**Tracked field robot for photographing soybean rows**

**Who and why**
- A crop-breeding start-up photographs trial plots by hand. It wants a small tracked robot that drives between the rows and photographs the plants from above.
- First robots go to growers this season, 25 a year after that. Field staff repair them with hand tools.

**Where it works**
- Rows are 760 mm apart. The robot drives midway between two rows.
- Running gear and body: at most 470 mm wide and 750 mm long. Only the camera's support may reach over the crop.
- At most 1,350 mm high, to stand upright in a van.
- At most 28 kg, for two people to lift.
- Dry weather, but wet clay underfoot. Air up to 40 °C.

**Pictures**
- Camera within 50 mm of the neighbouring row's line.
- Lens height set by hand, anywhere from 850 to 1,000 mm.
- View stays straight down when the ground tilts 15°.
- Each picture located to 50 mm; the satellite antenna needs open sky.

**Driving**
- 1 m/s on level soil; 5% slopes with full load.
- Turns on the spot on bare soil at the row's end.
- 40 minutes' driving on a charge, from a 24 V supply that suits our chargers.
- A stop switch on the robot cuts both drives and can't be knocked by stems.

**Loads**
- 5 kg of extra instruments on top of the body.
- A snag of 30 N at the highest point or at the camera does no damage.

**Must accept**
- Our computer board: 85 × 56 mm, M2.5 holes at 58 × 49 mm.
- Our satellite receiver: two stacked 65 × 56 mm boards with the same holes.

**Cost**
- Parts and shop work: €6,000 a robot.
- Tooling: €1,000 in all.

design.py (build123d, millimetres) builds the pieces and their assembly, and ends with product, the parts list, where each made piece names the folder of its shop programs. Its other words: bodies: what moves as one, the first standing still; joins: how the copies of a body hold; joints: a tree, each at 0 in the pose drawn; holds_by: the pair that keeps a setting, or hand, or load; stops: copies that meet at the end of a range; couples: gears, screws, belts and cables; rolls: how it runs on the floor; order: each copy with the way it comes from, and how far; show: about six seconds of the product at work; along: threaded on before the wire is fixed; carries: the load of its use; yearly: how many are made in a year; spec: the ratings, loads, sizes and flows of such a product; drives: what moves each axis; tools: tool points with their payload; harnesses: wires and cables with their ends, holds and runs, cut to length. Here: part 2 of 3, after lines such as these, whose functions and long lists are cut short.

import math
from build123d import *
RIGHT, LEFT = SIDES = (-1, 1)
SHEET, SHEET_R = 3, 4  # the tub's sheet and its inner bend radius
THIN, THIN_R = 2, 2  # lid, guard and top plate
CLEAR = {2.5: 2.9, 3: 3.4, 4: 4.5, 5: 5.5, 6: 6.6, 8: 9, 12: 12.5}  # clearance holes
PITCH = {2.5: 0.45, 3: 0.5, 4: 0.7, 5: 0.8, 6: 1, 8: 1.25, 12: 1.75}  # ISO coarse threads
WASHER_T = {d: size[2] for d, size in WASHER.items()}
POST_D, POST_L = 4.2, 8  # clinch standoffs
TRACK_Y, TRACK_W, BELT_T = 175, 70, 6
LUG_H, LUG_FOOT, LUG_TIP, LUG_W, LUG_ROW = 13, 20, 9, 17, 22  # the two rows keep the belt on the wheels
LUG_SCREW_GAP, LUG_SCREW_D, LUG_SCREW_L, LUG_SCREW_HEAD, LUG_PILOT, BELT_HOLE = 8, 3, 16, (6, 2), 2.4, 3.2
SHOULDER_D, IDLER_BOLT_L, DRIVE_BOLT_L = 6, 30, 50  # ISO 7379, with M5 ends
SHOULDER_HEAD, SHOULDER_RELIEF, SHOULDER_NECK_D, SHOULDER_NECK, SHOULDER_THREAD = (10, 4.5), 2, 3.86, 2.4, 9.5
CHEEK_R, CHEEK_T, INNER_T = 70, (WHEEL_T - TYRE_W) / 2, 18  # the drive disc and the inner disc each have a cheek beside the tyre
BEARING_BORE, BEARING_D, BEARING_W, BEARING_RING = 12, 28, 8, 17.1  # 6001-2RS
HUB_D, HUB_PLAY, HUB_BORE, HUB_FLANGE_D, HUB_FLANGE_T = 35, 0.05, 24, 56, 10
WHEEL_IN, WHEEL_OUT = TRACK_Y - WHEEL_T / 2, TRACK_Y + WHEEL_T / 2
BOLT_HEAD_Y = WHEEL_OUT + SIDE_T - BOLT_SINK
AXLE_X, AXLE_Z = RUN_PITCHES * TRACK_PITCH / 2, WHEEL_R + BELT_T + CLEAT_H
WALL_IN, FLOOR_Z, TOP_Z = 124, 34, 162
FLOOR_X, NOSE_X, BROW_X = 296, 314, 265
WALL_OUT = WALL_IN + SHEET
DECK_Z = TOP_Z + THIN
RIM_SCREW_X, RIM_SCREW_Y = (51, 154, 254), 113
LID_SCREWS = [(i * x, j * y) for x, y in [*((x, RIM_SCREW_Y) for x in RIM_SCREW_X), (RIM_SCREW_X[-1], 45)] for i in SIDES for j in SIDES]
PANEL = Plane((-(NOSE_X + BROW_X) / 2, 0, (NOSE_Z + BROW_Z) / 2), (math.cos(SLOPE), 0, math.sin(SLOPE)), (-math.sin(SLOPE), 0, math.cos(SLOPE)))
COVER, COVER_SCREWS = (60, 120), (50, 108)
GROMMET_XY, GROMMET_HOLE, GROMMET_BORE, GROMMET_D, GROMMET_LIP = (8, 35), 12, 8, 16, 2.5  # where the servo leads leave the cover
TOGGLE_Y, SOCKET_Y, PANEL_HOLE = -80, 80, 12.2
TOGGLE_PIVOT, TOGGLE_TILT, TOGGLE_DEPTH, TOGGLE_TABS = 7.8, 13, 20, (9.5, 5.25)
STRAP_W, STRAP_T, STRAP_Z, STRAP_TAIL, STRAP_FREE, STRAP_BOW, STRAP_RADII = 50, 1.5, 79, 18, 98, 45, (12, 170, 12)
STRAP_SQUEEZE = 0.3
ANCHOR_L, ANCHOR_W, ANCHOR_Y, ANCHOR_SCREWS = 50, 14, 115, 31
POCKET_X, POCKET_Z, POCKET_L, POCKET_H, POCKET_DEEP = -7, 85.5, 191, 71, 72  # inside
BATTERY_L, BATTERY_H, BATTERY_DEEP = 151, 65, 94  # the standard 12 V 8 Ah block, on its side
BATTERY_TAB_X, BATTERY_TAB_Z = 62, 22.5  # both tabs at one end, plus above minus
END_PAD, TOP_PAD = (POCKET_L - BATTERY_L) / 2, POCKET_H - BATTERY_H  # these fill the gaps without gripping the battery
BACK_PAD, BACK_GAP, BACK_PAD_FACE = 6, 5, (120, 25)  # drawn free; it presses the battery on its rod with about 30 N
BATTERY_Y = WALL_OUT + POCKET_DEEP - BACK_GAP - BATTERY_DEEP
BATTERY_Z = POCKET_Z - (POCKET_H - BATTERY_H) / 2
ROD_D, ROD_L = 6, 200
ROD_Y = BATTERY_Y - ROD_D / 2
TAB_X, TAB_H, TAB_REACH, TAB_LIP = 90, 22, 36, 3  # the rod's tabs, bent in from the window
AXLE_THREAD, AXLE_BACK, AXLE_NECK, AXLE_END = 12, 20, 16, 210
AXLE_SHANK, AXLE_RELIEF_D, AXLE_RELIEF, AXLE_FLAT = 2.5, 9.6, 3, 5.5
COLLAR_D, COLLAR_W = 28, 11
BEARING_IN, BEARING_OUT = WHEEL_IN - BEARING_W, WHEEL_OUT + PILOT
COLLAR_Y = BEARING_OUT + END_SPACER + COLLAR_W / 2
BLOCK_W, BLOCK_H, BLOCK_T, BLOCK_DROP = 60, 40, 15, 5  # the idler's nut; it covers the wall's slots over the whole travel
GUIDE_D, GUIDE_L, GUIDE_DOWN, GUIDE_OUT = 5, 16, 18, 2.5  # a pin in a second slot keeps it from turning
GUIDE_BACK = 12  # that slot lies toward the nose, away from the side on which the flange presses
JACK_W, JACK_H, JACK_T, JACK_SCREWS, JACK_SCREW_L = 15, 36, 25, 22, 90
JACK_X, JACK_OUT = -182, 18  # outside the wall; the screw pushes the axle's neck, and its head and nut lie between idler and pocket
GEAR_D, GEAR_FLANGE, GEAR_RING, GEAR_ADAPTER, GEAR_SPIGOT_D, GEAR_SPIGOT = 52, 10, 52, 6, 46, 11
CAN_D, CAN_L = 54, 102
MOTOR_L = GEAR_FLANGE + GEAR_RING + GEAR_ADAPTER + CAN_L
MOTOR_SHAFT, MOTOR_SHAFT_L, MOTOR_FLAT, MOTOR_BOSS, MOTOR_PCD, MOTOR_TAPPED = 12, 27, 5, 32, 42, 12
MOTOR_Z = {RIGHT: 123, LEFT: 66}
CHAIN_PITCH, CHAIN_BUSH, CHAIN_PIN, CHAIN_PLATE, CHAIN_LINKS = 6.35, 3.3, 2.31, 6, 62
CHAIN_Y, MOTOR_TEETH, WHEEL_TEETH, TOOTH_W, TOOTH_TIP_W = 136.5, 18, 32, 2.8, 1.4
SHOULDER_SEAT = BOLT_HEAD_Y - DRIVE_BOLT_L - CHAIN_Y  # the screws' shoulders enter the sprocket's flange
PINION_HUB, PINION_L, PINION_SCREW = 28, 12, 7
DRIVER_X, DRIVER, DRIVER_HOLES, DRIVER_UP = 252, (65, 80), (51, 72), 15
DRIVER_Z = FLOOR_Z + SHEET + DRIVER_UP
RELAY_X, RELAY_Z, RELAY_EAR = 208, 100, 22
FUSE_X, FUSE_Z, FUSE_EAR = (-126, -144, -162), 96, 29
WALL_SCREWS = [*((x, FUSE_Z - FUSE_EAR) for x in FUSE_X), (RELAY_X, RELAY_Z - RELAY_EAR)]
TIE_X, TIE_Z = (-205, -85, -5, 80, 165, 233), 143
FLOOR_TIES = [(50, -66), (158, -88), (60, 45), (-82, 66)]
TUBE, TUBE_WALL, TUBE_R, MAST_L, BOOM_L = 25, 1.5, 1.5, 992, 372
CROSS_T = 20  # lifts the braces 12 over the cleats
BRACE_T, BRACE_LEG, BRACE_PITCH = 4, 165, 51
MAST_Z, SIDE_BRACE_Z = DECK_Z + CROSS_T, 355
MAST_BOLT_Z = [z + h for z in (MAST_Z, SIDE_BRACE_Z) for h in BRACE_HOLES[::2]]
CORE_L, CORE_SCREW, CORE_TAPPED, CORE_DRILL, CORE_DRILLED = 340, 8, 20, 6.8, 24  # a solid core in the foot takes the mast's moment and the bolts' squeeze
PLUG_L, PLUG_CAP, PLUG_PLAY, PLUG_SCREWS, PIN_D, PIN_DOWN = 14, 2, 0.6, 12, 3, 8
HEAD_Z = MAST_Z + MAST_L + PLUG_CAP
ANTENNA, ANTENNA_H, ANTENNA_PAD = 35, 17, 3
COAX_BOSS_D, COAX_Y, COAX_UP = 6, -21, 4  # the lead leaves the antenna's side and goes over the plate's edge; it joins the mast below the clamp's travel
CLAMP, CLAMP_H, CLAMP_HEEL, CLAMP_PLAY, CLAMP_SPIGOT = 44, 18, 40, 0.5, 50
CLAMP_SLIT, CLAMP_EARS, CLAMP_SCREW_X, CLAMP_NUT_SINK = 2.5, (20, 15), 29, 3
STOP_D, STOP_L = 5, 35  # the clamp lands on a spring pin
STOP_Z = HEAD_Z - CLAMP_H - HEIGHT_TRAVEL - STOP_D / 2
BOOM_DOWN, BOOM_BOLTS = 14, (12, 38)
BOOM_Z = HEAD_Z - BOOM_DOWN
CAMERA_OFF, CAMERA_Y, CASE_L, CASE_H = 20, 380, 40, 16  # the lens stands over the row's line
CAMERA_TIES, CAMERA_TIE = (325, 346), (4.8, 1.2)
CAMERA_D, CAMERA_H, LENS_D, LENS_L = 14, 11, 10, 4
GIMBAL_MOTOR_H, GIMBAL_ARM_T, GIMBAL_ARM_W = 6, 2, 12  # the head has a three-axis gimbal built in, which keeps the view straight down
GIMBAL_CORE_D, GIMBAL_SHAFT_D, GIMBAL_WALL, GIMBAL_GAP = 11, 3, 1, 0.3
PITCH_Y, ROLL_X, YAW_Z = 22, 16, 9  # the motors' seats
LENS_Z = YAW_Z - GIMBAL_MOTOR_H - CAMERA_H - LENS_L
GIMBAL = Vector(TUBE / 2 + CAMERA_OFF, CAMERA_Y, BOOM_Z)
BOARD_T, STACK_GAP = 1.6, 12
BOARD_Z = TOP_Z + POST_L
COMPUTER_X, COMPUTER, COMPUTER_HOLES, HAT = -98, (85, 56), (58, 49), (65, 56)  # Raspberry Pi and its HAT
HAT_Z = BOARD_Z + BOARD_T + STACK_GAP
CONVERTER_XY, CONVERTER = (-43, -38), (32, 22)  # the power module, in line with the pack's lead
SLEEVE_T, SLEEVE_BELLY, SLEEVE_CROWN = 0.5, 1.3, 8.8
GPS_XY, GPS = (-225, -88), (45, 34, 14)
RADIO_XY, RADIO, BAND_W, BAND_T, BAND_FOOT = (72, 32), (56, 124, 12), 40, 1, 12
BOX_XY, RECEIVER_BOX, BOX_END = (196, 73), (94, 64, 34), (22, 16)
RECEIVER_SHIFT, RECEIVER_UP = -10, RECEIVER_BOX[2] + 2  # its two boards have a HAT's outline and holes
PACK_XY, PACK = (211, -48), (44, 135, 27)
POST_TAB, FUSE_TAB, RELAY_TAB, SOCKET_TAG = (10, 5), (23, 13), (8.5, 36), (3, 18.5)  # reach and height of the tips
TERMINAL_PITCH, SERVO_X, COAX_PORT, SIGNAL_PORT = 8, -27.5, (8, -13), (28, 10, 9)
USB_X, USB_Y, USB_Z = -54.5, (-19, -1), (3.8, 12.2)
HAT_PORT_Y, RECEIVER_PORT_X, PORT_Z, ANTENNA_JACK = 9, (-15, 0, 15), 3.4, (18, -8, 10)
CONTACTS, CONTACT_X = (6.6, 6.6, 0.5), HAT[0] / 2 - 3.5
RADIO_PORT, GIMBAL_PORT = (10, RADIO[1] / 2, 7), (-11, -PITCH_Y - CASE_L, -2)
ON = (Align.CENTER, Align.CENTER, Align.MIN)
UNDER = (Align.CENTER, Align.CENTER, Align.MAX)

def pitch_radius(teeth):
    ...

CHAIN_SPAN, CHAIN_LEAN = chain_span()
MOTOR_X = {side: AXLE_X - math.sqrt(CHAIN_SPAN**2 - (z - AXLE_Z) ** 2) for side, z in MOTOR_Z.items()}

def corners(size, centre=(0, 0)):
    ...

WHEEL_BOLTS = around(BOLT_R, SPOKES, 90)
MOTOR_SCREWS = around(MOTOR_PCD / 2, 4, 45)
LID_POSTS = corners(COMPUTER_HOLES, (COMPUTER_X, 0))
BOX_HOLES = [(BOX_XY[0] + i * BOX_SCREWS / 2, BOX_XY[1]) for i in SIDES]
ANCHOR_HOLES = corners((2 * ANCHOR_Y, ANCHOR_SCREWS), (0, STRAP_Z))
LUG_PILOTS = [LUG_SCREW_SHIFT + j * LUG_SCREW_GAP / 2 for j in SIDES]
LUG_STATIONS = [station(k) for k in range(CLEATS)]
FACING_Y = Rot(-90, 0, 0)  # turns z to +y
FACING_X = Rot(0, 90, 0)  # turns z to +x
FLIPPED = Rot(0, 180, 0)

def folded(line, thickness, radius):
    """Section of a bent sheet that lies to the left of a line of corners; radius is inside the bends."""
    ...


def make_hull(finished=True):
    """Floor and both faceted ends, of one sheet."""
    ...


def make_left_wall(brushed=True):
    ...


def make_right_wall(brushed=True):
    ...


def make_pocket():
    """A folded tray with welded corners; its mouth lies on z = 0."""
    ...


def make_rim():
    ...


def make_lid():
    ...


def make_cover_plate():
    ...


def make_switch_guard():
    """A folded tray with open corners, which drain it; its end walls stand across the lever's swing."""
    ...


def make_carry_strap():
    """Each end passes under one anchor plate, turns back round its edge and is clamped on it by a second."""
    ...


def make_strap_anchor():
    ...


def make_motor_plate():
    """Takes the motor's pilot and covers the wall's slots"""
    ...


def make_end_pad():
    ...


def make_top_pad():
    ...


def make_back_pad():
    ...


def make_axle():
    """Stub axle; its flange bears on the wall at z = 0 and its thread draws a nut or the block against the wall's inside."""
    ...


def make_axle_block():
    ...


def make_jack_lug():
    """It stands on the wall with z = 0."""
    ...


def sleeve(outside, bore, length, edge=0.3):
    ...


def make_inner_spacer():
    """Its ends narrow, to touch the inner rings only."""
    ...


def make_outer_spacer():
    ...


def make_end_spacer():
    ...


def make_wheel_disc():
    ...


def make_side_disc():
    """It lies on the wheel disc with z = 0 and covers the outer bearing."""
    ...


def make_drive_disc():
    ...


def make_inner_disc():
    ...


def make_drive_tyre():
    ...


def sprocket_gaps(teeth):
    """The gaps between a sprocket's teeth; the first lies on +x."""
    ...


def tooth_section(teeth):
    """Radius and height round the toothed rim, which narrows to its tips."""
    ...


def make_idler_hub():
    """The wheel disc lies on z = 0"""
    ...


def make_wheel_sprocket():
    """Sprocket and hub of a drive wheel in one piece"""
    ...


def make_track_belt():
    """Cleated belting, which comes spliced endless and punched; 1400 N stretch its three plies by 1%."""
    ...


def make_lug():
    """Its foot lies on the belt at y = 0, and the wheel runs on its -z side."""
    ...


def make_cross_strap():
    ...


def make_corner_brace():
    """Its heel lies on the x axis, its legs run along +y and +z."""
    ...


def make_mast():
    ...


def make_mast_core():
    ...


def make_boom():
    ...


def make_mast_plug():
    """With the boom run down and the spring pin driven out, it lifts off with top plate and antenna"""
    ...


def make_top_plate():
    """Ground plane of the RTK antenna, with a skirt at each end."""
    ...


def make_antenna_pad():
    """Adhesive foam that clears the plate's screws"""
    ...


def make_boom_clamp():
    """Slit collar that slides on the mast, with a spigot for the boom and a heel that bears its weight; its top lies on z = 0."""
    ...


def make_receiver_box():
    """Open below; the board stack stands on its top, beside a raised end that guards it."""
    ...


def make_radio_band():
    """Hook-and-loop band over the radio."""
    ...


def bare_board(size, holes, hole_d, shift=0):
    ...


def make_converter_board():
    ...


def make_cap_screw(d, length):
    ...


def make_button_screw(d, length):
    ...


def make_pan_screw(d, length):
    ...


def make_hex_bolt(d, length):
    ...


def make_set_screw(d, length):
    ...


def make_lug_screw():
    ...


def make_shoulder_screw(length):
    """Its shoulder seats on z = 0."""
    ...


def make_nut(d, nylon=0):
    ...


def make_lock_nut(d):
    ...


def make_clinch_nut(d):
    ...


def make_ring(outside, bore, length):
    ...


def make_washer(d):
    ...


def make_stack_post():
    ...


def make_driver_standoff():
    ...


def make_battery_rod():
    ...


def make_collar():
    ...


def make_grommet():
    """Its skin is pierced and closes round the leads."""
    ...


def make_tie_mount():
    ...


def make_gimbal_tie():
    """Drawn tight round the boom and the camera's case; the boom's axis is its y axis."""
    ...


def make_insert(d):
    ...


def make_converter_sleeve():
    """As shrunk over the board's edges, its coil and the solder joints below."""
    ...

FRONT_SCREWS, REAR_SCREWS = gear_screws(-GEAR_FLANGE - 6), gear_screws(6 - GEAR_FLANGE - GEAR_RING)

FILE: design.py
def gear_screw_head():
    with BuildPart(mode=Mode.PRIVATE) as head:
        Cylinder(3.5, 4, align=UNDER)
        with BuildSketch():
            RegularPolygon(2.5 / 2, 6, major_radius=False)
        extrude(amount=-2, mode=Mode.SUBTRACT)
    return head.part


def make_gearmotor_flange():
    with BuildPart() as flange:
        Cylinder(GEAR_D / 2, GEAR_FLANGE, align=UNDER)
        Cylinder(GEAR_SPIGOT_D / 2, GEAR_FLANGE + GEAR_SPIGOT, align=UNDER)
        Cylinder(MOTOR_BOSS / 2, 2.5, align=ON)
        chamfer(flange.edges().sort_by(Axis.Z)[-1], 0.5)
        with Locations(FRONT_SCREWS):
            add(gear_screw_head())
        Hole(MOTOR_SHAFT / 2 + 0.04)
        with Locations(MOTOR_SCREWS):
            Hole(5 / 2, MOTOR_TAPPED)
    return flange.part


def make_gearmotor_ring_gear():
    with BuildPart() as ring:
        with Locations((0, 0, -GEAR_FLANGE)):
            Cylinder(GEAR_D / 2, GEAR_RING, align=UNDER)
        with Locations((0, 0, -GEAR_FLANGE), (0, 0, -GEAR_FLANGE - GEAR_RING)):
            Hole(GEAR_SPIGOT_D / 2, GEAR_SPIGOT)
        with Locations(FRONT_SCREWS + REAR_SCREWS):
            Hole(3.5, 4)
    return ring.part


def make_gearmotor_adapter():
    with BuildPart() as adapter:
        with Locations((0, 0, -GEAR_FLANGE - GEAR_RING)):
            Cylinder(CAN_D / 2, GEAR_ADAPTER, align=UNDER)
            Cylinder(GEAR_SPIGOT_D / 2, GEAR_SPIGOT, align=ON)
        with Locations(REAR_SCREWS):
            add(gear_screw_head())
    return adapter.part


def make_gearmotor_can():
    with BuildPart() as can, Locations((0, 0, -MOTOR_L)):
        Cylinder(CAN_D / 2, CAN_L, align=ON)
        fillet(can.edges().sort_by(Axis.Z)[0], 2)
        Cylinder(9, 3, align=UNDER)  # rear bearing
    return can.part


def make_gearmotor_shaft():
    with BuildPart() as shaft:
        Cylinder(MOTOR_SHAFT / 2, MOTOR_SHAFT_L, align=ON)
        chamfer(shaft.edges().sort_by(Axis.Z)[-1], 0.5)
        Cylinder(MOTOR_SHAFT / 2, GEAR_FLANGE + GEAR_SPIGOT, align=UNDER)
        with Locations((MOTOR_FLAT + MOTOR_SHAFT / 2, 0, MOTOR_SHAFT_L)):
            Box(MOTOR_SHAFT, MOTOR_SHAFT, 20, align=UNDER, mode=Mode.SUBTRACT)
    return shaft.part


def make_motor_sprocket():
    bore = MOTOR_SHAFT / 2 + 0.01
    with BuildPart() as sprocket:
        with BuildSketch(Plane.XZ):
            Polygon((bore, -TOOTH_W / 2), *tooth_section(MOTOR_TEETH), (PINION_HUB / 2, TOOTH_W / 2), (PINION_HUB / 2, PINION_L), (bore, PINION_L), align=None)
        revolve(axis=Axis.Z)
        extrude(sprocket_gaps(MOTOR_TEETH), TOOTH_W / 2, both=True, mode=Mode.SUBTRACT)
        with Locations(Pos(0, 0, PINION_SCREW) * FACING_X):
            Cylinder(2.5, PINION_HUB, align=ON, mode=Mode.SUBTRACT)
    return sprocket.part


def chain_links():
    """Each link's middle; the wheel sprocket turns about the origin, the motor's lies on +x."""
    big, small, lean = pitch_radius(WHEEL_TEETH), pitch_radius(MOTOR_TEETH), math.degrees(CHAIN_LEAN)
    wrap, run = WHEEL_TEETH * (90 + lean) / 360, CHAIN_SPAN * math.cos(CHAIN_LEAN) / CHAIN_PITCH
    pins = []
    for k in range(CHAIN_LINKS // 2 + 1):
        if k < wrap:
            pins.append(Vector(-big, 0).rotate(Axis.Z, -360 * k / WHEEL_TEETH))
        elif k < wrap + run:
            pins.append(Vector((k - wrap) * CHAIN_PITCH, big).rotate(Axis.Z, -lean))
        else:
            pins.append(Vector(CHAIN_SPAN, 0) + Vector(small, 0).rotate(Axis.Z, 360 * (CHAIN_LINKS / 2 - k) / MOTOR_TEETH))
    pins += [Vector(p.X, -p.Y) for p in pins[-2::-1]]
    return [Location((p + q) / 2, (0, 0, math.degrees(math.atan2(q.Y - p.Y, q.X - p.X)))) for p, q in zip(pins, pins[1:])]


def make_chain():
    with BuildPart() as inner:
        with BuildSketch(Plane.XY.offset(-2.35), Plane.XY.offset(1.6)):
            SlotCenterToCenter(CHAIN_PITCH, CHAIN_PLATE)
        extrude(amount=0.75)
        with GridLocations(CHAIN_PITCH, 0, 2, 1):
            Cylinder(CHAIN_BUSH / 2, 3.2)
            Cylinder(CHAIN_PIN / 2, 7.9)
    with BuildPart() as outer:
        with BuildSketch(Plane.XY.offset(-3.2), Plane.XY.offset(2.45)):
            SlotCenterToCenter(CHAIN_PITCH, CHAIN_PLATE - 0.8)
        extrude(amount=0.75)
    links = chain_links()
    with BuildPart() as chain:
        with Locations(links[::2]):
            add(inner.part)
        with Locations(links[1::2]):
            add(outer.part)
    return chain.part


# ---------------------------------------------------------------- bought electrics


def components(bodies, mouths=(), z=BOARD_T):
    """Packages (x, y, length, width, height) that stand on z, less their sockets' mouths (x, y, z, length, width, height)."""
    with BuildPart() as parts:
        for x, y, *size in bodies:
            with Locations((x, y, z)):
                Box(*size, align=ON)
        for x, y, up, *size in mouths:
            with Locations((x, y, z + up)):
                Box(*size, mode=Mode.SUBTRACT)
    return parts.part


def make_battery():
    """Its terminal face lies on z = 0."""
    with BuildPart() as battery:
        with BuildSketch():
            RectangleRounded(BATTERY_L, BATTERY_H, 3)
        extrude(amount=BATTERY_DEEP)
        with BuildSketch(Plane.XY.offset(12)):
            Rectangle(BATTERY_L, BATTERY_H)
            RectangleRounded(BATTERY_L - 1, BATTERY_H - 1, 3, mode=Mode.SUBTRACT)
        extrude(amount=1, mode=Mode.SUBTRACT)  # seam of its cover
    return battery.part


def make_battery_terminal():
    """Sealed post with a 6.3 mm tab that points along +x."""
    with BuildPart() as terminal:
        Box(12, 12, 1.5, align=UNDER)
        Box(3, 6.3, POST_TAB[1] + 0.4, align=UNDER)
        with Locations((POST_TAB[0] / 2, 0, -POST_TAB[1])):
            Box(POST_TAB[0], 6.3, 0.8)
    return terminal.part


def make_toggle_bush():
    with BuildPart() as bush:
        Box(29, 19, 0.6, align=UNDER)
        Cylinder(6, 12, align=ON)
        chamfer(bush.edges().sort_by(Axis.Z)[-1], 0.8)
        with Locations((0, 0, 3)):
            Cylinder(4.35, 9, align=ON, mode=Mode.SUBTRACT)
    return bush.part


def make_toggle_case():
    with BuildPart() as case:
        with Locations((0, 0, -TOGGLE_DEPTH)):
            Box(28.6, 18.6, TOGGLE_DEPTH - 0.6, align=ON)
            with GridLocations(TOGGLE_TABS[0], 2 * TOGGLE_TABS[1], 3, 2):
                Box(0.8, 6.3, 8, align=UNDER)
    return case.part


def make_toggle_lever():
    with BuildPart() as lever:
        Sphere(4.3)
        Cone(2, 3, 21, align=ON)
        fillet(lever.edges().sort_by(Axis.Z)[-1], 2)
    return lever.part


def make_panel_nut():
    with BuildPart() as nut:
        with BuildSketch():
            RegularPolygon(7.5, 6, major_radius=False)
            Circle(6, mode=Mode.SUBTRACT)
        extrude(amount=3)
    return nut.part


def make_charge_socket():
    with BuildPart() as socket:
        Cylinder(8, 2.5, align=ON)
        chamfer(socket.edges().sort_by(Axis.Z)[-1], 1)
        Cylinder(6, 14, align=UNDER)
        Hole(3.15, 8)
        Cylinder(1.25, 8, align=UNDER)  # centre pin of a 5.5 x 2.5 barrel socket
        with Locations([(0, j * SOCKET_TAG[0], -SOCKET_TAG[1]) for j in SIDES]):
            Box(2.2, 0.5, 5, align=ON)
    return socket.part


def make_fuse_holder():
    """It lies on the wall with z = 0; a blade fuse stands under its cap, between a tab at each end."""
    with BuildPart() as holder:
        Box(15, 30, 18, align=ON)
        Box(9, 22, 27, align=ON)
        fillet(holder.edges().filter_by(Axis.Z), 2)
        with Locations((0, 0, FUSE_TAB[1])):
            Box(6.3, 2 * FUSE_TAB[0], 0.8)
        with BuildSketch(), Locations((0, -FUSE_EAR / 2)):
            SlotCenterToCenter(FUSE_EAR, 11, rotation=90)
        extrude(amount=3)
        with Locations((0, -FUSE_EAR)):
            Hole(CLEAR[4] / 2, 3)
    return holder.part


def make_relay():
    with BuildPart() as relay:
        Box(28, 28, 26, align=ON)
        fillet(relay.edges().filter_by(Axis.Z), 2)
        with Locations((0, 0, RELAY_TAB[1])), PolarLocations(RELAY_TAB[0], 4):
            Box(0.8, 6.3, 10, align=UNDER)
        with BuildSketch(), Locations((0, -RELAY_EAR / 2)):
            SlotCenterToCenter(RELAY_EAR, 14, rotation=90)
        extrude(amount=3)
        with Locations((0, -RELAY_EAR)):
            Hole(CLEAR[4] / 2)
    return relay.part


def make_driver_heat_sink():
    with BuildPart() as sink:
        Box(*DRIVER, 3, align=ON)
        with GridLocations(0, 66, 1, 2), GridLocations(0, 4, 1, 4):
            Box(40, 1.6, 20, align=ON)
        with Locations(corners(DRIVER_HOLES)):
            Hole(CLEAR[3] / 2)
    return sink.part


def make_driver_board():
    return components([(0, 0, DRIVER[0], 50, BOARD_T)], z=3)


def make_driver_parts():
    """Power terminals toward the motors, an upright signal socket and the mode switch behind, capacitors between."""
    with BuildPart() as parts:
        add(components([(-26, 0, 11, 48, 14), (*SIGNAL_PORT[:2], 8, 18, SIGNAL_PORT[2]), (27, -13, 7, 16, 4), (14, 0, 8, 8, 1.5)], [(*SIGNAL_PORT, 6, 16.2, 12)], z=3 + BOARD_T))
        with Locations((-26, 0, 17 + BOARD_T)), GridLocations(0, TERMINAL_PITCH, 1, 6):
            Hole(2.5, 3)
        with Locations((-5, 0, 3 + BOARD_T)), GridLocations(12, 14, 2, 3):
            Cylinder(5, 13, align=ON)
    return parts.part


def make_computer_board():
    return bare_board(COMPUTER, COMPUTER_HOLES, 2.7, (HAT[0] - COMPUTER[0]) / 2)


def make_computer_ports():
    """Two double USB sockets and the network socket at one end, HDMI and supply at the side."""
    usb = [(USB_X + 6, y, up, 12, 13, 5.5) for y in USB_Y for up in USB_Z]
    return components([*[(USB_X + 8.5, y, 17, 14.5, 16) for y in USB_Y], (-44, 18, 21, 16, 13.5), (0.5, 23.5, 15, 11, 6), (22, 26, 7.5, 5.5, 3)],
                      [*usb, (-47.5, 18, 6, 14, 12, 9), (0.5, 26, 3.2, 13.5, 7, 4)])


def make_computer_chips():
    """Processor, hub and the 40-way header that carries the autopilot board."""
    return components([(4, -2, 14, 14, 1.5), (-24, -5, 9, 9, 1), (0, -24.5, 51, 5, STACK_GAP), (-21, 22, 7, 12, 6)])


def make_autopilot_board():
    return bare_board(HAT, COMPUTER_HOLES, 2.7)


def make_autopilot_chips():
    """Servo header, two inertial units with magnetometers, barometer and co-processor."""
    return components([(SERVO_X, 0, 7.6, 36, 2.5), (0, 2, 3, 3, 1), (6, 2, 3.5, 3, 1), (0, 12, 5, 3, 1.2), (-13, 8, 7, 7, 1.4), (0, -24.5, 51, 5, 1.5)])


def make_autopilot_ports():
    """Housings of a CLIK-Mate supply socket and a JST GH serial socket at the board's end."""
    return components([(HAT[0] / 2 - 3, j * HAT_PORT_Y, 6, 13, 2 * PORT_Z) for j in SIDES],
                      [(HAT[0] / 2, -HAT_PORT_Y, PORT_Z, 8, 11.2, 5.6), (HAT[0] / 2, HAT_PORT_Y, PORT_Z, 6, 9, 4.3),
                       *[(CONTACT_X, j * HAT_PORT_Y, PORT_Z, *CONTACTS) for j in SIDES]])


def make_autopilot_contacts():
    reach, width, thick = CONTACTS
    tails = [(CONTACT_X - (reach - thick) / 2, j * HAT_PORT_Y, thick, width, PORT_Z) for j in SIDES]
    with BuildPart() as contacts:
        add(components([(-6, -12, 16, 12, 2.5), (*COAX_PORT, 2.6, 2.6, 1.2), *tails]))
        with Locations((CONTACT_X, 0, BOARD_T + PORT_Z)), GridLocations(0, 2 * HAT_PORT_Y, 1, 2):
            Box(*CONTACTS)
    return contacts.part


def make_receiver_board():
    return bare_board(HAT, COMPUTER_HOLES, 2.7)


def make_carrier_board():
    return bare_board(HAT, COMPUTER_HOLES, 2.7)


def make_carrier_parts():
    """The header that carries the receiver, and the interface chips."""
    return components([(SERVO_X, 0, 5, 36, STACK_GAP), (0, 2, 12, 12, 1.5), (-8, -20, 14, 8, 4), (16, -18, 7, 7, 1.5)])


def make_receiver_parts():
    """Screening cans over the radio stage and the processor."""
    return components([(-4, 17, 24, 18, 9), (-6, -2, 20, 18, 4), (16, 19, 14, 12, 4)])


def make_receiver_ports():
    """Three JST GH sockets for supply and data along the near edge, and the top of the header."""
    return components([*[(x, 3 - HAT[1] / 2, 11, 6, 2 * PORT_Z) for x in RECEIVER_PORT_X], (SERVO_X, 0, 5, 36, 2.5)],
                      [(x, -HAT[1] / 2, PORT_Z, 9, 6, 4.3) for x in RECEIVER_PORT_X])


def make_receiver_jack():
    """Upright SMA antenna socket."""
    x, y, height = ANTENNA_JACK
    with BuildPart() as jack, Locations((x, y, BOARD_T)):
        Box(7, 7, 2, align=ON)
        Cylinder(3.1, height, align=ON)
    return jack.part


def puck(length, width, height, corner, crown):
    with BuildPart() as body:
        with BuildSketch():
            RectangleRounded(length, width, corner)
        extrude(amount=height)
        fillet(body.edges().group_by(Axis.Z)[-1], crown)
    return body.part


def make_rtk_antenna():
    with BuildPart() as antenna:
        add(puck(ANTENNA, ANTENNA, ANTENNA_H, 10, 6))
        with Locations(Pos(0, COAX_Y, COAX_UP) * FACING_Y):
            Cylinder(COAX_BOSS_D / 2, -COAX_Y, align=ON)  # the lead's strain relief
    return antenna.part


def make_gps_antenna():
    return puck(*GPS, 7, 4)


def make_radio():
    with BuildPart() as radio:
        add(puck(*RADIO, 4, 2))
        with Locations(RADIO_PORT):
            Box(8.6, 13, 3, mode=Mode.SUBTRACT)  # USB-C
    return radio.part


def make_lid_battery():
    with BuildPart() as pack:
        Box(*PACK, align=ON)
        fillet(pack.edges(), 4)
    return pack.part


# ---------------------------------------------------------------- bought gimbal camera


def make_gimbal_base():
    """Case of the camera's and the gimbal's electronics; its flat back lies on the boom."""
    with BuildPart() as base:
        with BuildSketch(Plane.XZ.offset(PITCH_Y)):
            Circle(CASE_H / 2)
            Rectangle(CAMERA_OFF, CASE_H, align=(Align.MAX, Align.CENTER))
        extrude(amount=CASE_L)
        fillet(base.faces().filter_by(Plane.XZ).edges(), 1)
        with Locations(GIMBAL_PORT):
            Box(8.6, 13, 3, mode=Mode.SUBTRACT)  # USB-C
    return base.part


def make_gimbal_stator():
    with BuildPart() as stator:
        Cylinder(CAMERA_D / 2, GIMBAL_WALL, align=ON)
        Cylinder(GIMBAL_CORE_D / 2, GIMBAL_MOTOR_H - GIMBAL_WALL - GIMBAL_GAP, align=ON)
        Hole(GIMBAL_SHAFT_D / 2 + 0.03)
    return stator.part


def make_gimbal_rotor():
    """Bell with its magnets, on a hollow shaft."""
    with BuildPart() as rotor:
        with Locations((0, 0, GIMBAL_MOTOR_H)):
            Cylinder(CAMERA_D / 2, GIMBAL_MOTOR_H - GIMBAL_WALL - GIMBAL_GAP, align=UNDER)
        Cylinder(GIMBAL_CORE_D / 2 + GIMBAL_GAP, GIMBAL_MOTOR_H - GIMBAL_WALL, align=ON, mode=Mode.SUBTRACT)
        with Locations((0, 0, GIMBAL_MOTOR_H)):
            Cylinder(GIMBAL_SHAFT_D / 2, GIMBAL_MOTOR_H - GIMBAL_GAP, align=UNDER)
        Hole(GIMBAL_SHAFT_D / 2 - 0.5)
    return rotor.part


def gimbal_arm(rotor_at, stator_at, radius):
    """An elbow from a rotor's face on the z axis to the next stator's seat on the x axis."""
    under = rotor_at - GIMBAL_ARM_T
    with BuildPart() as arm:
        extrude(Plane.XZ * folded([(0, under), (stator_at, under), (stator_at, 0)], GIMBAL_ARM_T, radius), GIMBAL_ARM_W / 2, both=True)
        with Locations(Pos(0, 0, under), Pos(stator_at, 0, 0) * FACING_X):
            Cylinder(CAMERA_D / 2, GIMBAL_ARM_T, align=ON)
    return arm.part


def make_gimbal_pitch_arm():
    return gimbal_arm(PITCH_Y - GIMBAL_MOTOR_H, ROLL_X, 4)


def make_gimbal_roll_arm():
    return gimbal_arm(ROLL_X - GIMBAL_MOTOR_H, YAW_Z, 0.8)


def make_camera():
    """Round head with the image sensor and the inertial sensor; its lens looks down from z = 0."""
    with BuildPart() as camera:
        with Locations((0, 0, LENS_L)):
            Cylinder(CAMERA_D / 2, CAMERA_H, align=ON)
        fillet(camera.edges().sort_by(Axis.Z)[0], 1.5)
        Cylinder(LENS_D / 2, LENS_L, align=ON)
        Cone(LENS_D / 2 - 1, 2, 1.5, align=ON, mode=Mode.SUBTRACT)
    return camera.part


# ---------------------------------------------------------------- places


def outward(side, x, z):
    """A frame on the centre plane whose z points out of that side and whose y points up."""
    return Location(Plane((x, 0, z), (-side, 0, 0), (0, side, 0)))


def out(frames, distance, spots=((0, 0),), turn=Location()):
    """Places at that distance along each frame's z, one on each spot."""
    return [frame * Pos(x, y, distance) * turn for frame in frames for x, y in spots]


def pair(gap):
    return [(0, -gap / 2), (0, gap / 2)]


def chain_angle(side):
    return math.degrees(math.atan2(MOTOR_Z[side] - AXLE_Z, side * (AXLE_X - MOTOR_X[side])))


def drive_angle(side):
    """The least turn of a drive wheel at which its sprocket meshes with the chain."""
    return math.remainder(chain_angle(side) + 180, 360 / WHEEL_TEETH)


ORIGIN = [Location()]
IDLERS = [outward(side, -AXLE_X, AXLE_Z) for side in SIDES]
DRIVE_AXLES = [outward(side, AXLE_X, AXLE_Z) for side in SIDES]
AXLES = IDLERS + DRIVE_AXLES
BLOCKS = [outward(LEFT, -AXLE_X, AXLE_Z) * Pos(0, 0, side * (WALL_IN - BLOCK_T / 2)) for side in SIDES]
GUIDES = [outward(side, -AXLE_X - GUIDE_BACK, AXLE_Z - GUIDE_DOWN) for side in SIDES]
DRIVE_WHEELS = [outward(side, AXLE_X, AXLE_Z) * Rot(0, 0, drive_angle(side)) for side in SIDES]
WHEELS = IDLERS + DRIVE_WHEELS
JACKS = [outward(side, JACK_X, AXLE_Z) for side in SIDES]
JACK_AXES = [Pos(0, side * (WALL_OUT + JACK_OUT), AXLE_Z) * FACING_X for side in SIDES]
MOTORS = [outward(side, MOTOR_X[side], MOTOR_Z[side]) for side in SIDES]
MOTOR_FACES = out(MOTORS, WALL_IN - SHEET)
SHAFTS = [frame * Rot(0, 0, chain_angle(side)) for frame, side in zip(MOTORS, SIDES)]
CHAINS = [outward(side, AXLE_X, AXLE_Z) * Rot(0, 0, chain_angle(side)) for side in SIDES]
TRACKS = [Pos(0, side * TRACK_Y, AXLE_Z) * Rot(90, 0, 0) for side in SIDES]
LUGS = [track * lug * (Location() if row == side else FLIPPED) * Pos(0, 0, LUG_ROW)
        for track, side in zip(TRACKS, SIDES) for row in (1, -1) for lug in LUG_STATIONS]  # a track's inner row, then its outer
LUG_SCREWS = [lug * Pos(0, BELT_T, z) * FACING_Y for lug in LUGS for z in LUG_PILOTS]
POCKETS = [outward(side, POCKET_X, POCKET_Z) for side in SIDES]
BATTERIES = [outward(side, POCKET_X, BATTERY_Z) for side in SIDES]
PLUS_POSTS, MINUS_POSTS = (out(BATTERIES, BATTERY_Y, [(BATTERY_TAB_X, z)], Rot(0, 0, 180)) for z in (BATTERY_TAB_Z, -BATTERY_TAB_Z))
RODS = [Pos(POCKET_X, side * ROD_Y, BATTERY_Z) * FACING_X for side in SIDES]
ROD_NUTS = [rod * end * nut for rod in RODS for end in (Location(), FLIPPED) for nut in (Pos(0, 0, TAB_X - SHEET) * FLIPPED, Pos(0, 0, TAB_X))]
FUSES = [outward(RIGHT, x, FUSE_Z) * Pos(0, 0, -WALL_IN) for x in FUSE_X]
RELAY = outward(RIGHT, RELAY_X, RELAY_Z) * Pos(0, 0, -WALL_IN)
TIE_MOUNTS = [outward(RIGHT, x, TIE_Z) * Pos(0, 0, -WALL_IN) for x in TIE_X] + out(ORIGIN, FLOOR_Z + SHEET, FLOOR_TIES)
TOGGLE = Location(PANEL) * Pos(0, TOGGLE_Y, -SHEET)
SOCKET, GROMMET = Location(PANEL) * Pos(0, SOCKET_Y), Location(PANEL) * Pos(*GROMMET_XY, SHEET)
NOSE = [Location(Plane((-NOSE_X, 0, 0), (0, -1, 0), (-1, 0, 0)))]
ANCHOR_GAP = STRAP_T - STRAP_SQUEEZE
DRIVER_AT, COMPUTER_AT, HAT_AT = Pos(DRIVER_X, 0, DRIVER_Z), Pos(COMPUTER_X, 0, BOARD_Z), Pos(COMPUTER_X, 0, HAT_Z)
BOX_AT, RADIO_AT, GIMBAL_AT = Pos(*BOX_XY, DECK_Z), Pos(*RADIO_XY, DECK_Z), Pos(GIMBAL)
CARRIER_AT = BOX_AT * Pos(RECEIVER_SHIFT, 0, RECEIVER_UP)
RECEIVER_AT = CARRIER_AT * Pos(0, 0, BOARD_T + STACK_GAP)
CONVERTER_AT = Pos(*CONVERTER_XY, DECK_Z + SLEEVE_T + SLEEVE_BELLY)
MAST_BOLTS = [Pos(0, 0, z) * FACING_Y for z in MAST_BOLT_Z]
CROSS_SCREWS = [Pos(0, CLAMP / 2 + y, BOOM_Z) * FACING_X for y in BOOM_BOLTS]

CLAMP_AXIS = Pos(CLAMP_SCREW_X, 0, HEAD_Z - CLAMP_H / 2) * FACING_Y
GIMBAL_AXES = [GIMBAL_AT * Location(Plane((0, 0, 0), x, z)) for x, z in (((-1, 0, 0), (0, -1, 0)), ((0, 0, 1), (-1, 0, 0)), ((1, 0, 0), (0, 0, 1)))]  # pitch, roll, yaw
GIMBAL_MOTORS = [axis * Pos(0, 0, far) * FLIPPED for axis, far in zip(GIMBAL_AXES, (PITCH_Y, ROLL_X, YAW_Z))]

# Faces on which washers lie
ANCHOR_SEATS = out(NOSE, 2 * (ANCHOR_GAP + SHEET), ANCHOR_HOLES)
AXLE_NUT_SEATS = out(DRIVE_AXLES, WALL_IN, turn=FLIPPED)
MOTOR_SEATS = out(MOTORS, WALL_OUT, MOTOR_SCREWS)
BOOM_SEATS, BOOM_NUT_SEATS = out(CROSS_SCREWS, -TUBE / 2, turn=FLIPPED), out(CROSS_SCREWS, TUBE / 2)
CLAMP_SEAT, CORE_SEAT = CLAMP_AXIS * Pos(0, 0, -CLAMP_EARS[0] / 2) * FLIPPED, Pos(0, 0, TOP_Z) * FLIPPED


def each(piece, places):
    return [place * piece for place in places]


if __name__ == "__main__":
    assembly = Compound(children=[
        Location() * make_hull(),  # Hull-1
        Pos(0, -WALL_IN, 0) * make_right_wall(),  # Right wall-1
        Pos(0, WALL_IN, 0) * make_left_wall(),  # Left wall-1
        *each(make_pocket(), out(POCKETS, WALL_OUT)),  # Pocket
        Pos(0, 0, TOP_Z - SHEET) * make_rim(),  # Rim-1
        *each(make_clinch_nut(4), out(ORIGIN, TOP_Z - SHEET, LID_SCREWS, FLIPPED)),  # Clinch nut M4
        *each(make_clinch_nut(4), [Pos(x, WALL_OUT, z) * FACING_Y for x, z in WALL_SCREWS]),  # Clinch nut M4
        *each(make_clinch_nut(5), out(JACKS, WALL_IN, pair(JACK_SCREWS), FLIPPED)),  # Clinch nut M5
        *each(make_clinch_nut(6), out(ORIGIN, TOP_Z - SHEET, pair(2 * RIM_SCREW_Y), FLIPPED)),  # Clinch nut M6
        Location(PANEL) * make_cover_plate(),  # Cover plate-1
        GROMMET * make_grommet(),  # Grommet-1
        *each(make_pan_screw(3, 6), out([Location(PANEL)], SHEET, corners(COVER_SCREWS))),  # Cover screw
        TOGGLE * Pos(0, 0, SHEET) * make_switch_guard(),  # Switch guard-1
        TOGGLE * make_toggle_bush(),  # Toggle bush-1
        TOGGLE * make_toggle_case(),  # Toggle case-1
        TOGGLE * Pos(0, 0, TOGGLE_PIVOT) * Rot(0, TOGGLE_TILT, 0) * make_toggle_lever(),  # Toggle lever-1
        SOCKET * make_charge_socket(),  # Charge socket-1
        *each(make_panel_nut(), [TOGGLE * Pos(0, 0, SHEET + THIN), SOCKET * Pos(0, 0, -SHEET) * FLIPPED]),  # Panel nut
        Pos(STRAP_SQUEEZE - NOSE_X, 0, STRAP_Z) * make_carry_strap(),  # Carry strap-1
        *each(make_strap_anchor(), out(NOSE + out(NOSE, ANCHOR_GAP + SHEET), ANCHOR_GAP, [(j * ANCHOR_Y, STRAP_Z) for j in SIDES], Rot(0, 0, 90))),  # Strap anchor
        *each(make_washer(4), ANCHOR_SEATS),  # Anchor washer
        *each(make_pan_screw(4, 20), out(ANCHOR_SEATS, WASHER_T[4])),  # Anchor screw
        *each(make_lock_nut(4), out(NOSE, -SHEET, ANCHOR_HOLES, FLIPPED) + out(BOOM_NUT_SEATS, WASHER_T[4])),  # Lock nut M4

        *each(make_axle_block(), BLOCKS),  # Axle block
        *each(make_ring(GUIDE_D, 3, GUIDE_L), out(GUIDES, WALL_IN + GUIDE_OUT - GUIDE_L)),  # Guide pin
        *each(make_jack_lug(), out(JACKS, WALL_OUT)),  # Jack lug
        *each(make_cap_screw(5, 30), out(JACKS, WALL_OUT + JACK_T, pair(JACK_SCREWS))),  # Jack bolt
        *each(make_hex_bolt(6, JACK_SCREW_L), out(JACK_AXES, -AXLE_X + AXLE_NECK / 2 + JACK_SCREW_L)),  # Jack screw
        *each(make_nut(6), out(JACK_AXES, JACK_X + JACK_W / 2) + ROD_NUTS),  # Nut M6
        *each(make_axle(), out(AXLES, WALL_OUT)),  # Axle
        *each(make_washer(AXLE_THREAD), AXLE_NUT_SEATS),  # Axle washer
        *each(make_nut(AXLE_THREAD), out(AXLE_NUT_SEATS, WASHER_T[AXLE_THREAD])),  # Axle nut
        *each(make_wheel_disc(), out(IDLERS, WHEEL_IN)),  # Wheel disc
        *each(make_side_disc(), out(WHEELS, WHEEL_OUT)),  # Side disc
        *each(make_inner_disc(), out(DRIVE_WHEELS, WHEEL_IN - INNER_T)),  # Inner disc
        *each(make_drive_disc(), out(DRIVE_WHEELS, WHEEL_IN + CHEEK_T)),  # Drive disc
        *each(make_drive_tyre(), out(DRIVE_WHEELS, WHEEL_IN + CHEEK_T)),  # Drive tyre
        *each(make_idler_hub(), out(IDLERS, WHEEL_IN)),  # Idler hub
        *each(make_wheel_sprocket(), out(DRIVE_WHEELS, CHAIN_Y)),  # Wheel sprocket
        *each(sleeve(BEARING_D, BEARING_RING + 0.1, BEARING_W), out(WHEELS, BEARING_IN) + out(WHEELS, BEARING_OUT - BEARING_W)),  # Bearing outer ring
        *each(make_ring(BEARING_RING, BEARING_BORE, BEARING_W), out(AXLES, BEARING_IN) + out(AXLES, BEARING_OUT - BEARING_W)),  # Bearing inner ring
        *each(make_outer_spacer(), out(WHEELS, BEARING_IN + BEARING_W)),  # Outer spacer
        *each(make_inner_spacer(), out(AXLES, BEARING_IN + BEARING_W)),  # Inner spacer
        *each(make_end_spacer(), out(AXLES, BEARING_OUT)),  # End spacer
        *each(make_shoulder_screw(IDLER_BOLT_L), out(IDLERS, BOLT_HEAD_Y - IDLER_BOLT_L, WHEEL_BOLTS)),  # Idler bolt
        *each(make_shoulder_screw(DRIVE_BOLT_L), out(DRIVE_WHEELS, BOLT_HEAD_Y - DRIVE_BOLT_L, WHEEL_BOLTS)),  # Drive wheel bolt
        *each(make_collar(), out(AXLES, COLLAR_Y)),  # Collar
        *each(make_set_screw(5, 8), out(AXLES, COLLAR_Y, [(0, AXLE_FLAT + 8)], FACING_Y)),  # Set screw
        *each(make_track_belt(), TRACKS),  # Track belt
        *each(make_lug(), LUGS),  # Lug
        *each(make_lug_screw(), LUG_SCREWS),  # Lug screw

        *each(make_motor_plate(), MOTOR_FACES),  # Motor plate
        *each(make_gearmotor_flange(), MOTOR_FACES),  # Gearmotor flange
        *each(make_gearmotor_ring_gear(), MOTOR_FACES),  # Gearmotor ring gear
        *each(make_gearmotor_adapter(), MOTOR_FACES),  # Gearmotor adapter
        *each(make_gearmotor_can(), MOTOR_FACES),  # Gearmotor can
        *each(make_gearmotor_shaft(), out(SHAFTS, WALL_IN - SHEET)),  # Gearmotor shaft
        *each(make_washer(5), MOTOR_SEATS),  # Motor washer
        *each(make_hex_bolt(5, 16), out(MOTOR_SEATS, WASHER_T[5])),  # Motor screw
        *each(make_motor_sprocket(), out(SHAFTS, CHAIN_Y)),  # Motor sprocket
        *each(make_set_screw(5, 8), out(SHAFTS, CHAIN_Y + PINION_SCREW, [(MOTOR_FLAT + 8, 0)], FACING_X)),  # Set screw
        *each(make_chain(), out(CHAINS, CHAIN_Y)),  # Chain

        *each(make_end_pad(), [place * Rot(0, 0, a) * Pos(POCKET_L / 2 - END_PAD, 0) * FACING_X for place in out(POCKETS, WALL_OUT + POCKET_DEEP / 2) for a in (0, 180)]),  # End pad
        *each(make_top_pad(), out(POCKETS, WALL_OUT + POCKET_DEEP / 2, [(0, POCKET_H / 2 - TOP_PAD)], FACING_Y)),  # Top pad
        *each(make_back_pad(), out(POCKETS, WALL_OUT + POCKET_DEEP - BACK_PAD)),  # Back pad
        *each(make_battery(), out(BATTERIES, BATTERY_Y)),  # Drive battery
        *each(make_battery_terminal(), PLUS_POSTS),  # Battery plus
        *each(make_battery_terminal(), MINUS_POSTS),  # Battery minus
        *each(make_battery_rod(), out(RODS, ROD_L / 2)),  # Battery rod
        *each(make_fuse_holder(), FUSES[:1]),  # Main fuse holder
        *each(make_fuse_holder(), FUSES[1:]),  # Small fuse holder
        RELAY * make_relay(),  # Relay-1
        *each(make_pan_screw(4, 8), out(FUSES, 3, [(0, -FUSE_EAR)]) + out([RELAY], 3, [(0, -RELAY_EAR)])),  # Wall screw
        *each(make_tie_mount(), TIE_MOUNTS),  # Tie mount
        *each(make_driver_standoff(), out([DRIVER_AT], -DRIVER_UP, corners(DRIVER_HOLES))),  # Driver standoff
        *each(make_button_screw(3, 8), out([DRIVER_AT], -DRIVER_UP - SHEET, corners(DRIVER_HOLES), FLIPPED)),  # Floor screw
        DRIVER_AT * make_driver_heat_sink(),  # Driver heat sink-1
        DRIVER_AT * make_driver_board(),  # Driver board-1
        DRIVER_AT * make_driver_parts(),  # Driver parts-1
        *each(make_cap_screw(3, 8), out([DRIVER_AT], 3, corners(DRIVER_HOLES))),  # Driver screw

        Pos(0, 0, TOP_Z) * make_lid(),  # Lid-1
        *each(make_button_screw(4, 8), out(ORIGIN, DECK_Z, LID_SCREWS) + out(ORIGIN, TOP_Z, BOX_HOLES, FLIPPED)),  # Lid screw
        *each(make_ring(POST_D, 2.5, POST_L), out(ORIGIN, TOP_Z, LID_POSTS)),  # Lid standoff
        COMPUTER_AT * make_computer_board(),  # Computer board-1
        COMPUTER_AT * make_computer_ports(),  # Computer ports-1
        COMPUTER_AT * make_computer_chips(),  # Computer chips-1
        *each(make_stack_post(), out([COMPUTER_AT, CARRIER_AT], BOARD_T, corners(COMPUTER_HOLES))),  # Stack post
        HAT_AT * make_autopilot_board(),  # Autopilot board-1
        HAT_AT * make_autopilot_chips(),  # Autopilot chips-1
        HAT_AT * make_autopilot_ports(),  # Autopilot ports-1
        HAT_AT * make_autopilot_contacts(),  # Autopilot contacts-1
        *each(make_pan_screw(2.5, 6), out([HAT_AT], BOARD_T, corners(COMPUTER_HOLES))),  # Board screw
        CONVERTER_AT * make_converter_board(),  # Converter board-1
        CONVERTER_AT * make_converter_sleeve(),  # Converter sleeve-1
        BOX_AT * make_receiver_box(),  # Receiver box-1
        *each(make_insert(4), out(ORIGIN, DECK_Z, BOX_HOLES, FLIPPED)),  # Insert M4
        *each(make_insert(2.5), out([CARRIER_AT], 0, corners(COMPUTER_HOLES))),  # Post insert
        CARRIER_AT * make_carrier_board(),  # Carrier board-1
        CARRIER_AT * make_carrier_parts(),  # Carrier parts-1
        RECEIVER_AT * make_receiver_board(),  # Receiver board-1
        RECEIVER_AT * make_receiver_parts(),  # Receiver parts-1
        RECEIVER_AT * make_receiver_ports(),  # Receiver ports-1
        RECEIVER_AT * make_receiver_jack(),  # Receiver jack-1
        *each(make_pan_screw(2.5, 6), out([RECEIVER_AT], BOARD_T, corners(COMPUTER_HOLES))),  # Receiver screw
        RADIO_AT * make_radio(),  # Radio-1
        RADIO_AT * make_radio_band(),  # Radio band-1
        Pos(*GPS_XY, DECK_Z) * make_gps_antenna(),  # GPS antenna-1
        Pos(*PACK_XY, DECK_Z) * make_lid_battery(),  # Lid battery-1

        Pos(0, 0, DECK_Z + CROSS_T / 2) * make_cross_strap(),  # Cross strap-1
        *each(make_corner_brace(), [Rot(0, 0, a) * Pos(0, TUBE / 2, z) for a, z in ((180, MAST_Z), (0, MAST_Z), (0, SIDE_BRACE_Z))]),  # Corner brace
        *each(make_button_screw(6, 35), out(ORIGIN, MAST_Z + BRACE_T, pair(2 * RIM_SCREW_Y))),  # Rim bolt
        *each(make_button_screw(6, 16), out(ORIGIN, MAST_Z + BRACE_T, pair(2 * (RIM_SCREW_Y - BRACE_PITCH)))),  # Foot bolt
        Pos(0, 0, MAST_Z) * make_mast(),  # Mast-1
        Pos(0, 0, MAST_Z) * make_mast_core(),  # Mast core-1
        CORE_SEAT * make_washer(CORE_SCREW),  # Core washer-1
        CORE_SEAT * Pos(0, 0, WASHER_T[CORE_SCREW]) * make_cap_screw(CORE_SCREW, 40),  # Core screw-1
        *each(make_button_screw(6, 45), out(MAST_BOLTS[:2], -TUBE / 2 - BRACE_T, turn=FLIPPED) + out(MAST_BOLTS[2:], -TUBE / 2, turn=FLIPPED)),  # Mast bolt
        *each(make_lock_nut(6), out(MAST_BOLTS, TUBE / 2 + BRACE_T)),  # Lock nut M6
        Pos(0, 0, MAST_Z + MAST_L) * make_mast_plug(),  # Mast plug-1
        Pos(0, -TUBE / 2, MAST_Z + MAST_L - PIN_DOWN) * FACING_Y * make_ring(PIN_D, 1.8, TUBE),  # Spring pin-1
        Pos(-STOP_L / 2, 0, STOP_Z) * FACING_X * make_ring(STOP_D, 3, STOP_L),  # Stop pin-1
        Pos(0, 0, HEAD_Z) * make_top_plate(),  # Top plate-1
        *each(make_button_screw(4, 12), out([Rot(0, 0, 90)], HEAD_Z + THIN, pair(PLUG_SCREWS))),  # Plate screw
        Pos(0, 0, HEAD_Z + THIN) * make_antenna_pad(),  # Antenna pad-1
        Pos(0, 0, HEAD_Z + THIN + ANTENNA_PAD) * make_rtk_antenna(),  # RTK antenna-1

        Pos(0, 0, HEAD_Z) * make_boom_clamp(),  # Boom clamp-1
        *each(make_washer(4), [*BOOM_SEATS, *BOOM_NUT_SEATS, CLAMP_SEAT]),  # Boom washer
        CLAMP_SEAT * Pos(0, 0, WASHER_T[4]) * make_cap_screw(4, 25),  # Clamp screw-1
        CLAMP_AXIS * Pos(0, 0, CLAMP_EARS[0] / 2 - CLAMP_NUT_SINK) * make_lock_nut(4),  # Clamp nut-1
        Pos(0, CLAMP / 2, BOOM_Z) * make_boom(),  # Boom-1
        *each(make_cap_screw(4, 35), out(BOOM_SEATS, WASHER_T[4])),  # Cross screw
        GIMBAL_AT * make_gimbal_base(),  # Gimbal base-1
        *each(make_gimbal_tie(), [Pos(0, y, BOOM_Z) for y in CAMERA_TIES]),  # Gimbal tie
        *each(make_gimbal_stator(), GIMBAL_MOTORS),  # Gimbal stator
        *each(make_gimbal_rotor(), GIMBAL_MOTORS),  # Gimbal rotor
        GIMBAL_AXES[0] * make_gimbal_pitch_arm(),  # Gimbal pitch arm-1
        GIMBAL_AXES[1] * make_gimbal_roll_arm(),  # Gimbal roll arm-1
        GIMBAL_AT * Pos(0, 0, LENS_Z) * make_camera(),  # Camera-1
    ])


# ---------------------------------------------------------------- pieces, joins and order


def made(name, material, finish, threads=(), **more):
    return {name: {"folder": name.lower().replace(" ", "_"), "material": material, "finish": finish, **({"threads": threads} if threads else {}), **more}}


def unit(sold_as, *parts):
    """The parts of one bought unit: name, material, finish, grams and any threads."""
    return {name: {"bought": sold_as, "material": material, "finish": finish, "grams": grams, **({"threads": threads} if threads else {})}
            for name, material, finish, grams, *threads in parts}


def thread(d, start, end, male=False, pitch=None):
    return {"male": male, "d": d, "pitch": pitch or PITCH[d], "from": list(start), "to": list(end)}


def tapped(d, spots, start, end):
    return [thread(d, (x, y, start), (x, y, end)) for x, y in spots]


def spot(frame, *local):
    return list((frame * Pos(*local)).position)


def way(frame, *local):
    return list((frame * Pos(*local)).position - frame.position)


def copies(name, first, last=None):
    """Copies 1 to first, or first to last."""
    return [f"{name}-{k}" for k in (range(first, last + 1) if last else range(1, first + 1))]


ALU_SHEET, ALU_BAR, ALU_TUBE, STEEL = "aluminium 5052-H32", "aluminium 6061-T6", "aluminium 6063-T6", "mild steel S235"
BARE, ZINC, BLACK, FOAM = "aluminium", "zinc steel", "black plastic", "black foam"
WHEEL_BLACK, PCB_GREEN = "#26272a plastic", "#1f6b3a plastic"
SHOULDER_END = thread(5, (0, 0, -SHOULDER_NECK), (0, 0, -SHOULDER_THREAD), male=True)

PIECES = {
    **made("Hull", ALU_SHEET, BARE, [thread(3, spot(Location(PANEL), x, y, 0), spot(Location(PANEL), x, y, -SHEET)) for x, y in corners(COVER_SCREWS)]),
    **made("Right wall", ALU_SHEET, BARE),
    **made("Left wall", ALU_SHEET, BARE),
    **made("Pocket", ALU_SHEET, BARE),
    **made("Rim", ALU_SHEET, BARE),
    **made("Lid", ALU_SHEET, BARE),
    **made("Cover plate", "ABS", WHEEL_BLACK),
    **made("Switch guard", ALU_SHEET, BARE),
    **made("Carry strap", "fabric", "black fabric"),
    **made("Strap anchor", ALU_SHEET, BARE),
    **made("Motor plate", ALU_SHEET, BARE),
    **made("End pad", "foam", FOAM),  # the battery pads are soft EPDM sponge, ASTM D1056 2A0, 15 kPa at a quarter's squeeze
    **made("Top pad", "foam", FOAM),
    **made("Back pad", "foam", FOAM),
    **made("Axle", "steel C45", ZINC, [thread(AXLE_THREAD, (0, 0, -AXLE_SHANK - AXLE_RELIEF), (0, 0, -AXLE_BACK), male=True)]),
    **made("Axle block", STEEL, ZINC, tapped(AXLE_THREAD, [(0, 0)], BLOCK_T / 2, -BLOCK_T / 2)),
    **made("Jack lug", STEEL, ZINC, [thread(6, (JACK_W / 2, 0, JACK_OUT), (-JACK_W / 2, 0, JACK_OUT))]),
    **made("Inner spacer", ALU_BAR, BARE),
    **made("Outer spacer", ALU_BAR, BARE),
    **made("End spacer", ALU_BAR, BARE),
    **made("Wheel disc", "HDPE", WHEEL_BLACK),
    **made("Side disc", "HDPE", WHEEL_BLACK),
    **made("Inner disc", "HDPE", WHEEL_BLACK),
    **made("Drive disc", "HDPE", WHEEL_BLACK),
    **made("Drive tyre", "rubber NR", "#26272a rubber"),  # 60 Shore A
    **made("Wheel sprocket", "steel C45", ZINC, tapped(5, WHEEL_BOLTS, SHOULDER_SEAT, -TOOTH_W / 2)),
    **made("Idler hub", "steel C45", ZINC, tapped(5, WHEEL_BOLTS, 0, -HUB_FLANGE_T)),
    **made("Lug", "HDPE", WHEEL_BLACK),
    **made("Cross strap", ALU_BAR, BARE, tapped(6, pair(2 * (RIM_SCREW_Y - BRACE_PITCH)), CROSS_T / 2, -CROSS_T / 2)),
    **made("Corner brace", STEEL, ZINC),
    **made("Mast", ALU_TUBE, BARE),
    **made("Mast core", ALU_BAR, BARE, tapped(CORE_SCREW, [(0, 0)], 0, CORE_TAPPED)),
    **made("Boom", ALU_TUBE, BARE),
    **made("Mast plug", ALU_BAR, BARE, tapped(4, [(i * PLUG_SCREWS / 2, 0) for i in SIDES], PLUG_CAP, -PLUG_L)),
    **made("Top plate", ALU_SHEET, "#23272e paint"),
    **made("Antenna pad", "foam", FOAM),
    **made("Boom clamp", "PA12", BLACK),
    **made("Receiver box", "PA12", "white plastic"),
    **made("Radio band", "fabric", "black fabric"),
    **made("Converter board", "FR4", "white plastic"),
    **{name: {"bought": size} for name, size in {
        "Clinch nut M4": "CLINCH M4", "Clinch nut M5": "CLINCH M5", "Clinch nut M6": "CLINCH M6", "Lid standoff": "STANDOFF M2.5x8",
        "Cover screw": "ISO7045 M3x6", "Driver screw": "ISO4762 M3x8", "Anchor screw": "ISO7045 M4x20",
        "Wall screw": "ISO7045 M4x8", "Board screw": "ISO7045 M2.5x6", "Post insert": "INSERT M2.5x6", "Insert M4": "INSERT M4x8",
        "Jack screw": "ISO4017 M6x90", "Set screw": "ISO4026 M5x8", "Battery rod": "ROD M6x200",
        "Motor screw": "ISO4017 M5x16", "Core screw": "ISO4762 M8x40",
        "Anchor washer": "ISO7089 M4", "Motor washer": "ISO7089 M5", "Boom washer": "ISO7089 M4", "Core washer": "ISO7089 M8",
        "Nut M6": "ISO4032 M6", "Clamp nut": "ISO10511 M4", "Lock nut M4": "ISO10511 M4", "Lock nut M6": "ISO7040 M6",
        "Bearing outer ring": "BEARING 6001", "Bearing inner ring": "BEARING 6001"}.items()},
    **{name: {"bought": size, "finish": ZINC} for name, size in {
        "Cross screw": "ISO4762 M4x35", "Clamp screw": "ISO4762 M4x25", "Lid screw": "ISO7380 M4x8", "Plate screw": "ISO7380 M4x12",
        "Rim bolt": "ISO7380 M6x35", "Foot bolt": "ISO7380 M6x16", "Mast bolt": "ISO7380 M6x45", "Jack bolt": "ISO4762 M5x30", "Floor screw": "ISO7380 M3x8"}.items()},
    "Receiver screw": {"bought": "ISO7045 M2.5x6", "finish": "brass"},
    "Axle nut": {"bought": "ISO4032 M12", "finish": "blackened steel"},
    **unit("extra large washer ISO 7094 M12, 44 x 4, zinc steel", ("Axle washer", "steel", ZINC, 43)),
    **unit("rubber grommet, blind, for a 12 mm hole, 12 x 8, 3 mm panel", ("Grommet", "rubber", "black rubber", 1.1)),
    **unit("endless cleated rubber belt 70 x 6, three polyester plies EP 250/3, 1480 long, 31 cleats, punched", ("Track belt", "rubber NR", "#303336 rubber", 880)),
    **unit("shoulder screw 6 x 30, M5, ISO 7379, 12.9", ("Idler bolt", "alloy steel 12.9", "blackened steel", 10.4, SHOULDER_END)),
    **unit("shoulder screw 6 x 50, M5, ISO 7379, 12.9", ("Drive wheel bolt", "alloy steel 12.9", "blackened steel", 14.8, SHOULDER_END)),
    **unit("hexagon standoff M3 x 15, female-female, 5.5 across flats, zinc-plated steel",
           ("Driver standoff", "steel", ZINC, 2.4, *[thread(3, (0, 0, z), (0, 0, DRIVER_UP / 2)) for z in (0, DRIVER_UP)])),
    **unit("pan-head thread-forming screw for plastics 3 x 16, head 6, black zinc",
           ("Lug screw", "steel", "blackened steel", 1, thread(3, (0, 0, 0), (0, 0, -LUG_SCREW_L), male=True, pitch=-1.35))),
    **unit("male-female hexagon standoff M2.5 x 12 + 6, 5 across flats, brass",
           ("Stack post", "brass", "brass", 2.2, thread(2.5, (0, 0, 0), (0, 0, -6), male=True), thread(2.5, (0, 0, STACK_GAP), (0, 0, STACK_GAP - 6)))),
    **unit("slotted spring pin 3 x 25, stainless", ("Spring pin", "stainless spring steel 301", "stainless steel", 0.9)),
    **unit("slotted spring pin ISO 8752 5 x 35, stainless", ("Stop pin", "stainless spring steel 301", "stainless steel", 3.4)),
    **unit("slotted spring pin ISO 8752 5 x 16, stainless", ("Guide pin", "stainless spring steel 301", "stainless steel", 1.6)),
    **unit("set collar 12 x 28 x 11, zinc plated", ("Collar", "steel", ZINC, 41, thread(5, (0, COLLAR_D / 2, 0), (0, BEARING_BORE / 2, 0)))),
    **unit("panel nut M12 x 1", ("Panel nut", "brass", "nickel", 2, thread(12, (0, 0, 0), (0, 0, 3), pitch=1))),
    **unit("self-adhesive cable tie mount 19 x 19", ("Tie mount", "PA6", BLACK, 0.8)),
    "Gimbal tie": {"bought": "white nylon tie 4.8 wide, drawn tight and trimmed", "material": "PA6", "finish": "white plastic", "grams": 1, "flexible": True},
    **unit("planetary gear motor 52 mm, 12:1, 24 V, 285 rpm, 1.7 N m, 3 A",
           ("Gearmotor flange", "aluminium", BARE, 130, *tapped(5, MOTOR_SCREWS, 0, -MOTOR_TAPPED)),
           ("Gearmotor ring gear", "steel", "blackened steel", 480), ("Gearmotor adapter", "aluminium", BARE, 60),
           ("Gearmotor can", "steel", "black paint", 920), ("Gearmotor shaft", "steel C45", "steel", 42)),
    **unit("sprocket 04C-1, 18 teeth, bore 12, set screw M5",
           ("Motor sprocket", "steel C45", "steel", 60, thread(5, (PINION_HUB / 2, 0, PINION_SCREW), (MOTOR_SHAFT / 2, 0, PINION_SCREW)))),
    **unit("roller chain 04C-1, simplex, 62 pitches, with connecting link", ("Chain", "steel", "steel", 55)),
    **unit("sealed lead-acid battery 12 V 8 Ah", ("Drive battery", "ABS", BLACK, 2490), ("Battery plus", "brass", "red paint", 2.5), ("Battery minus", "brass", "black paint", 2.5)),
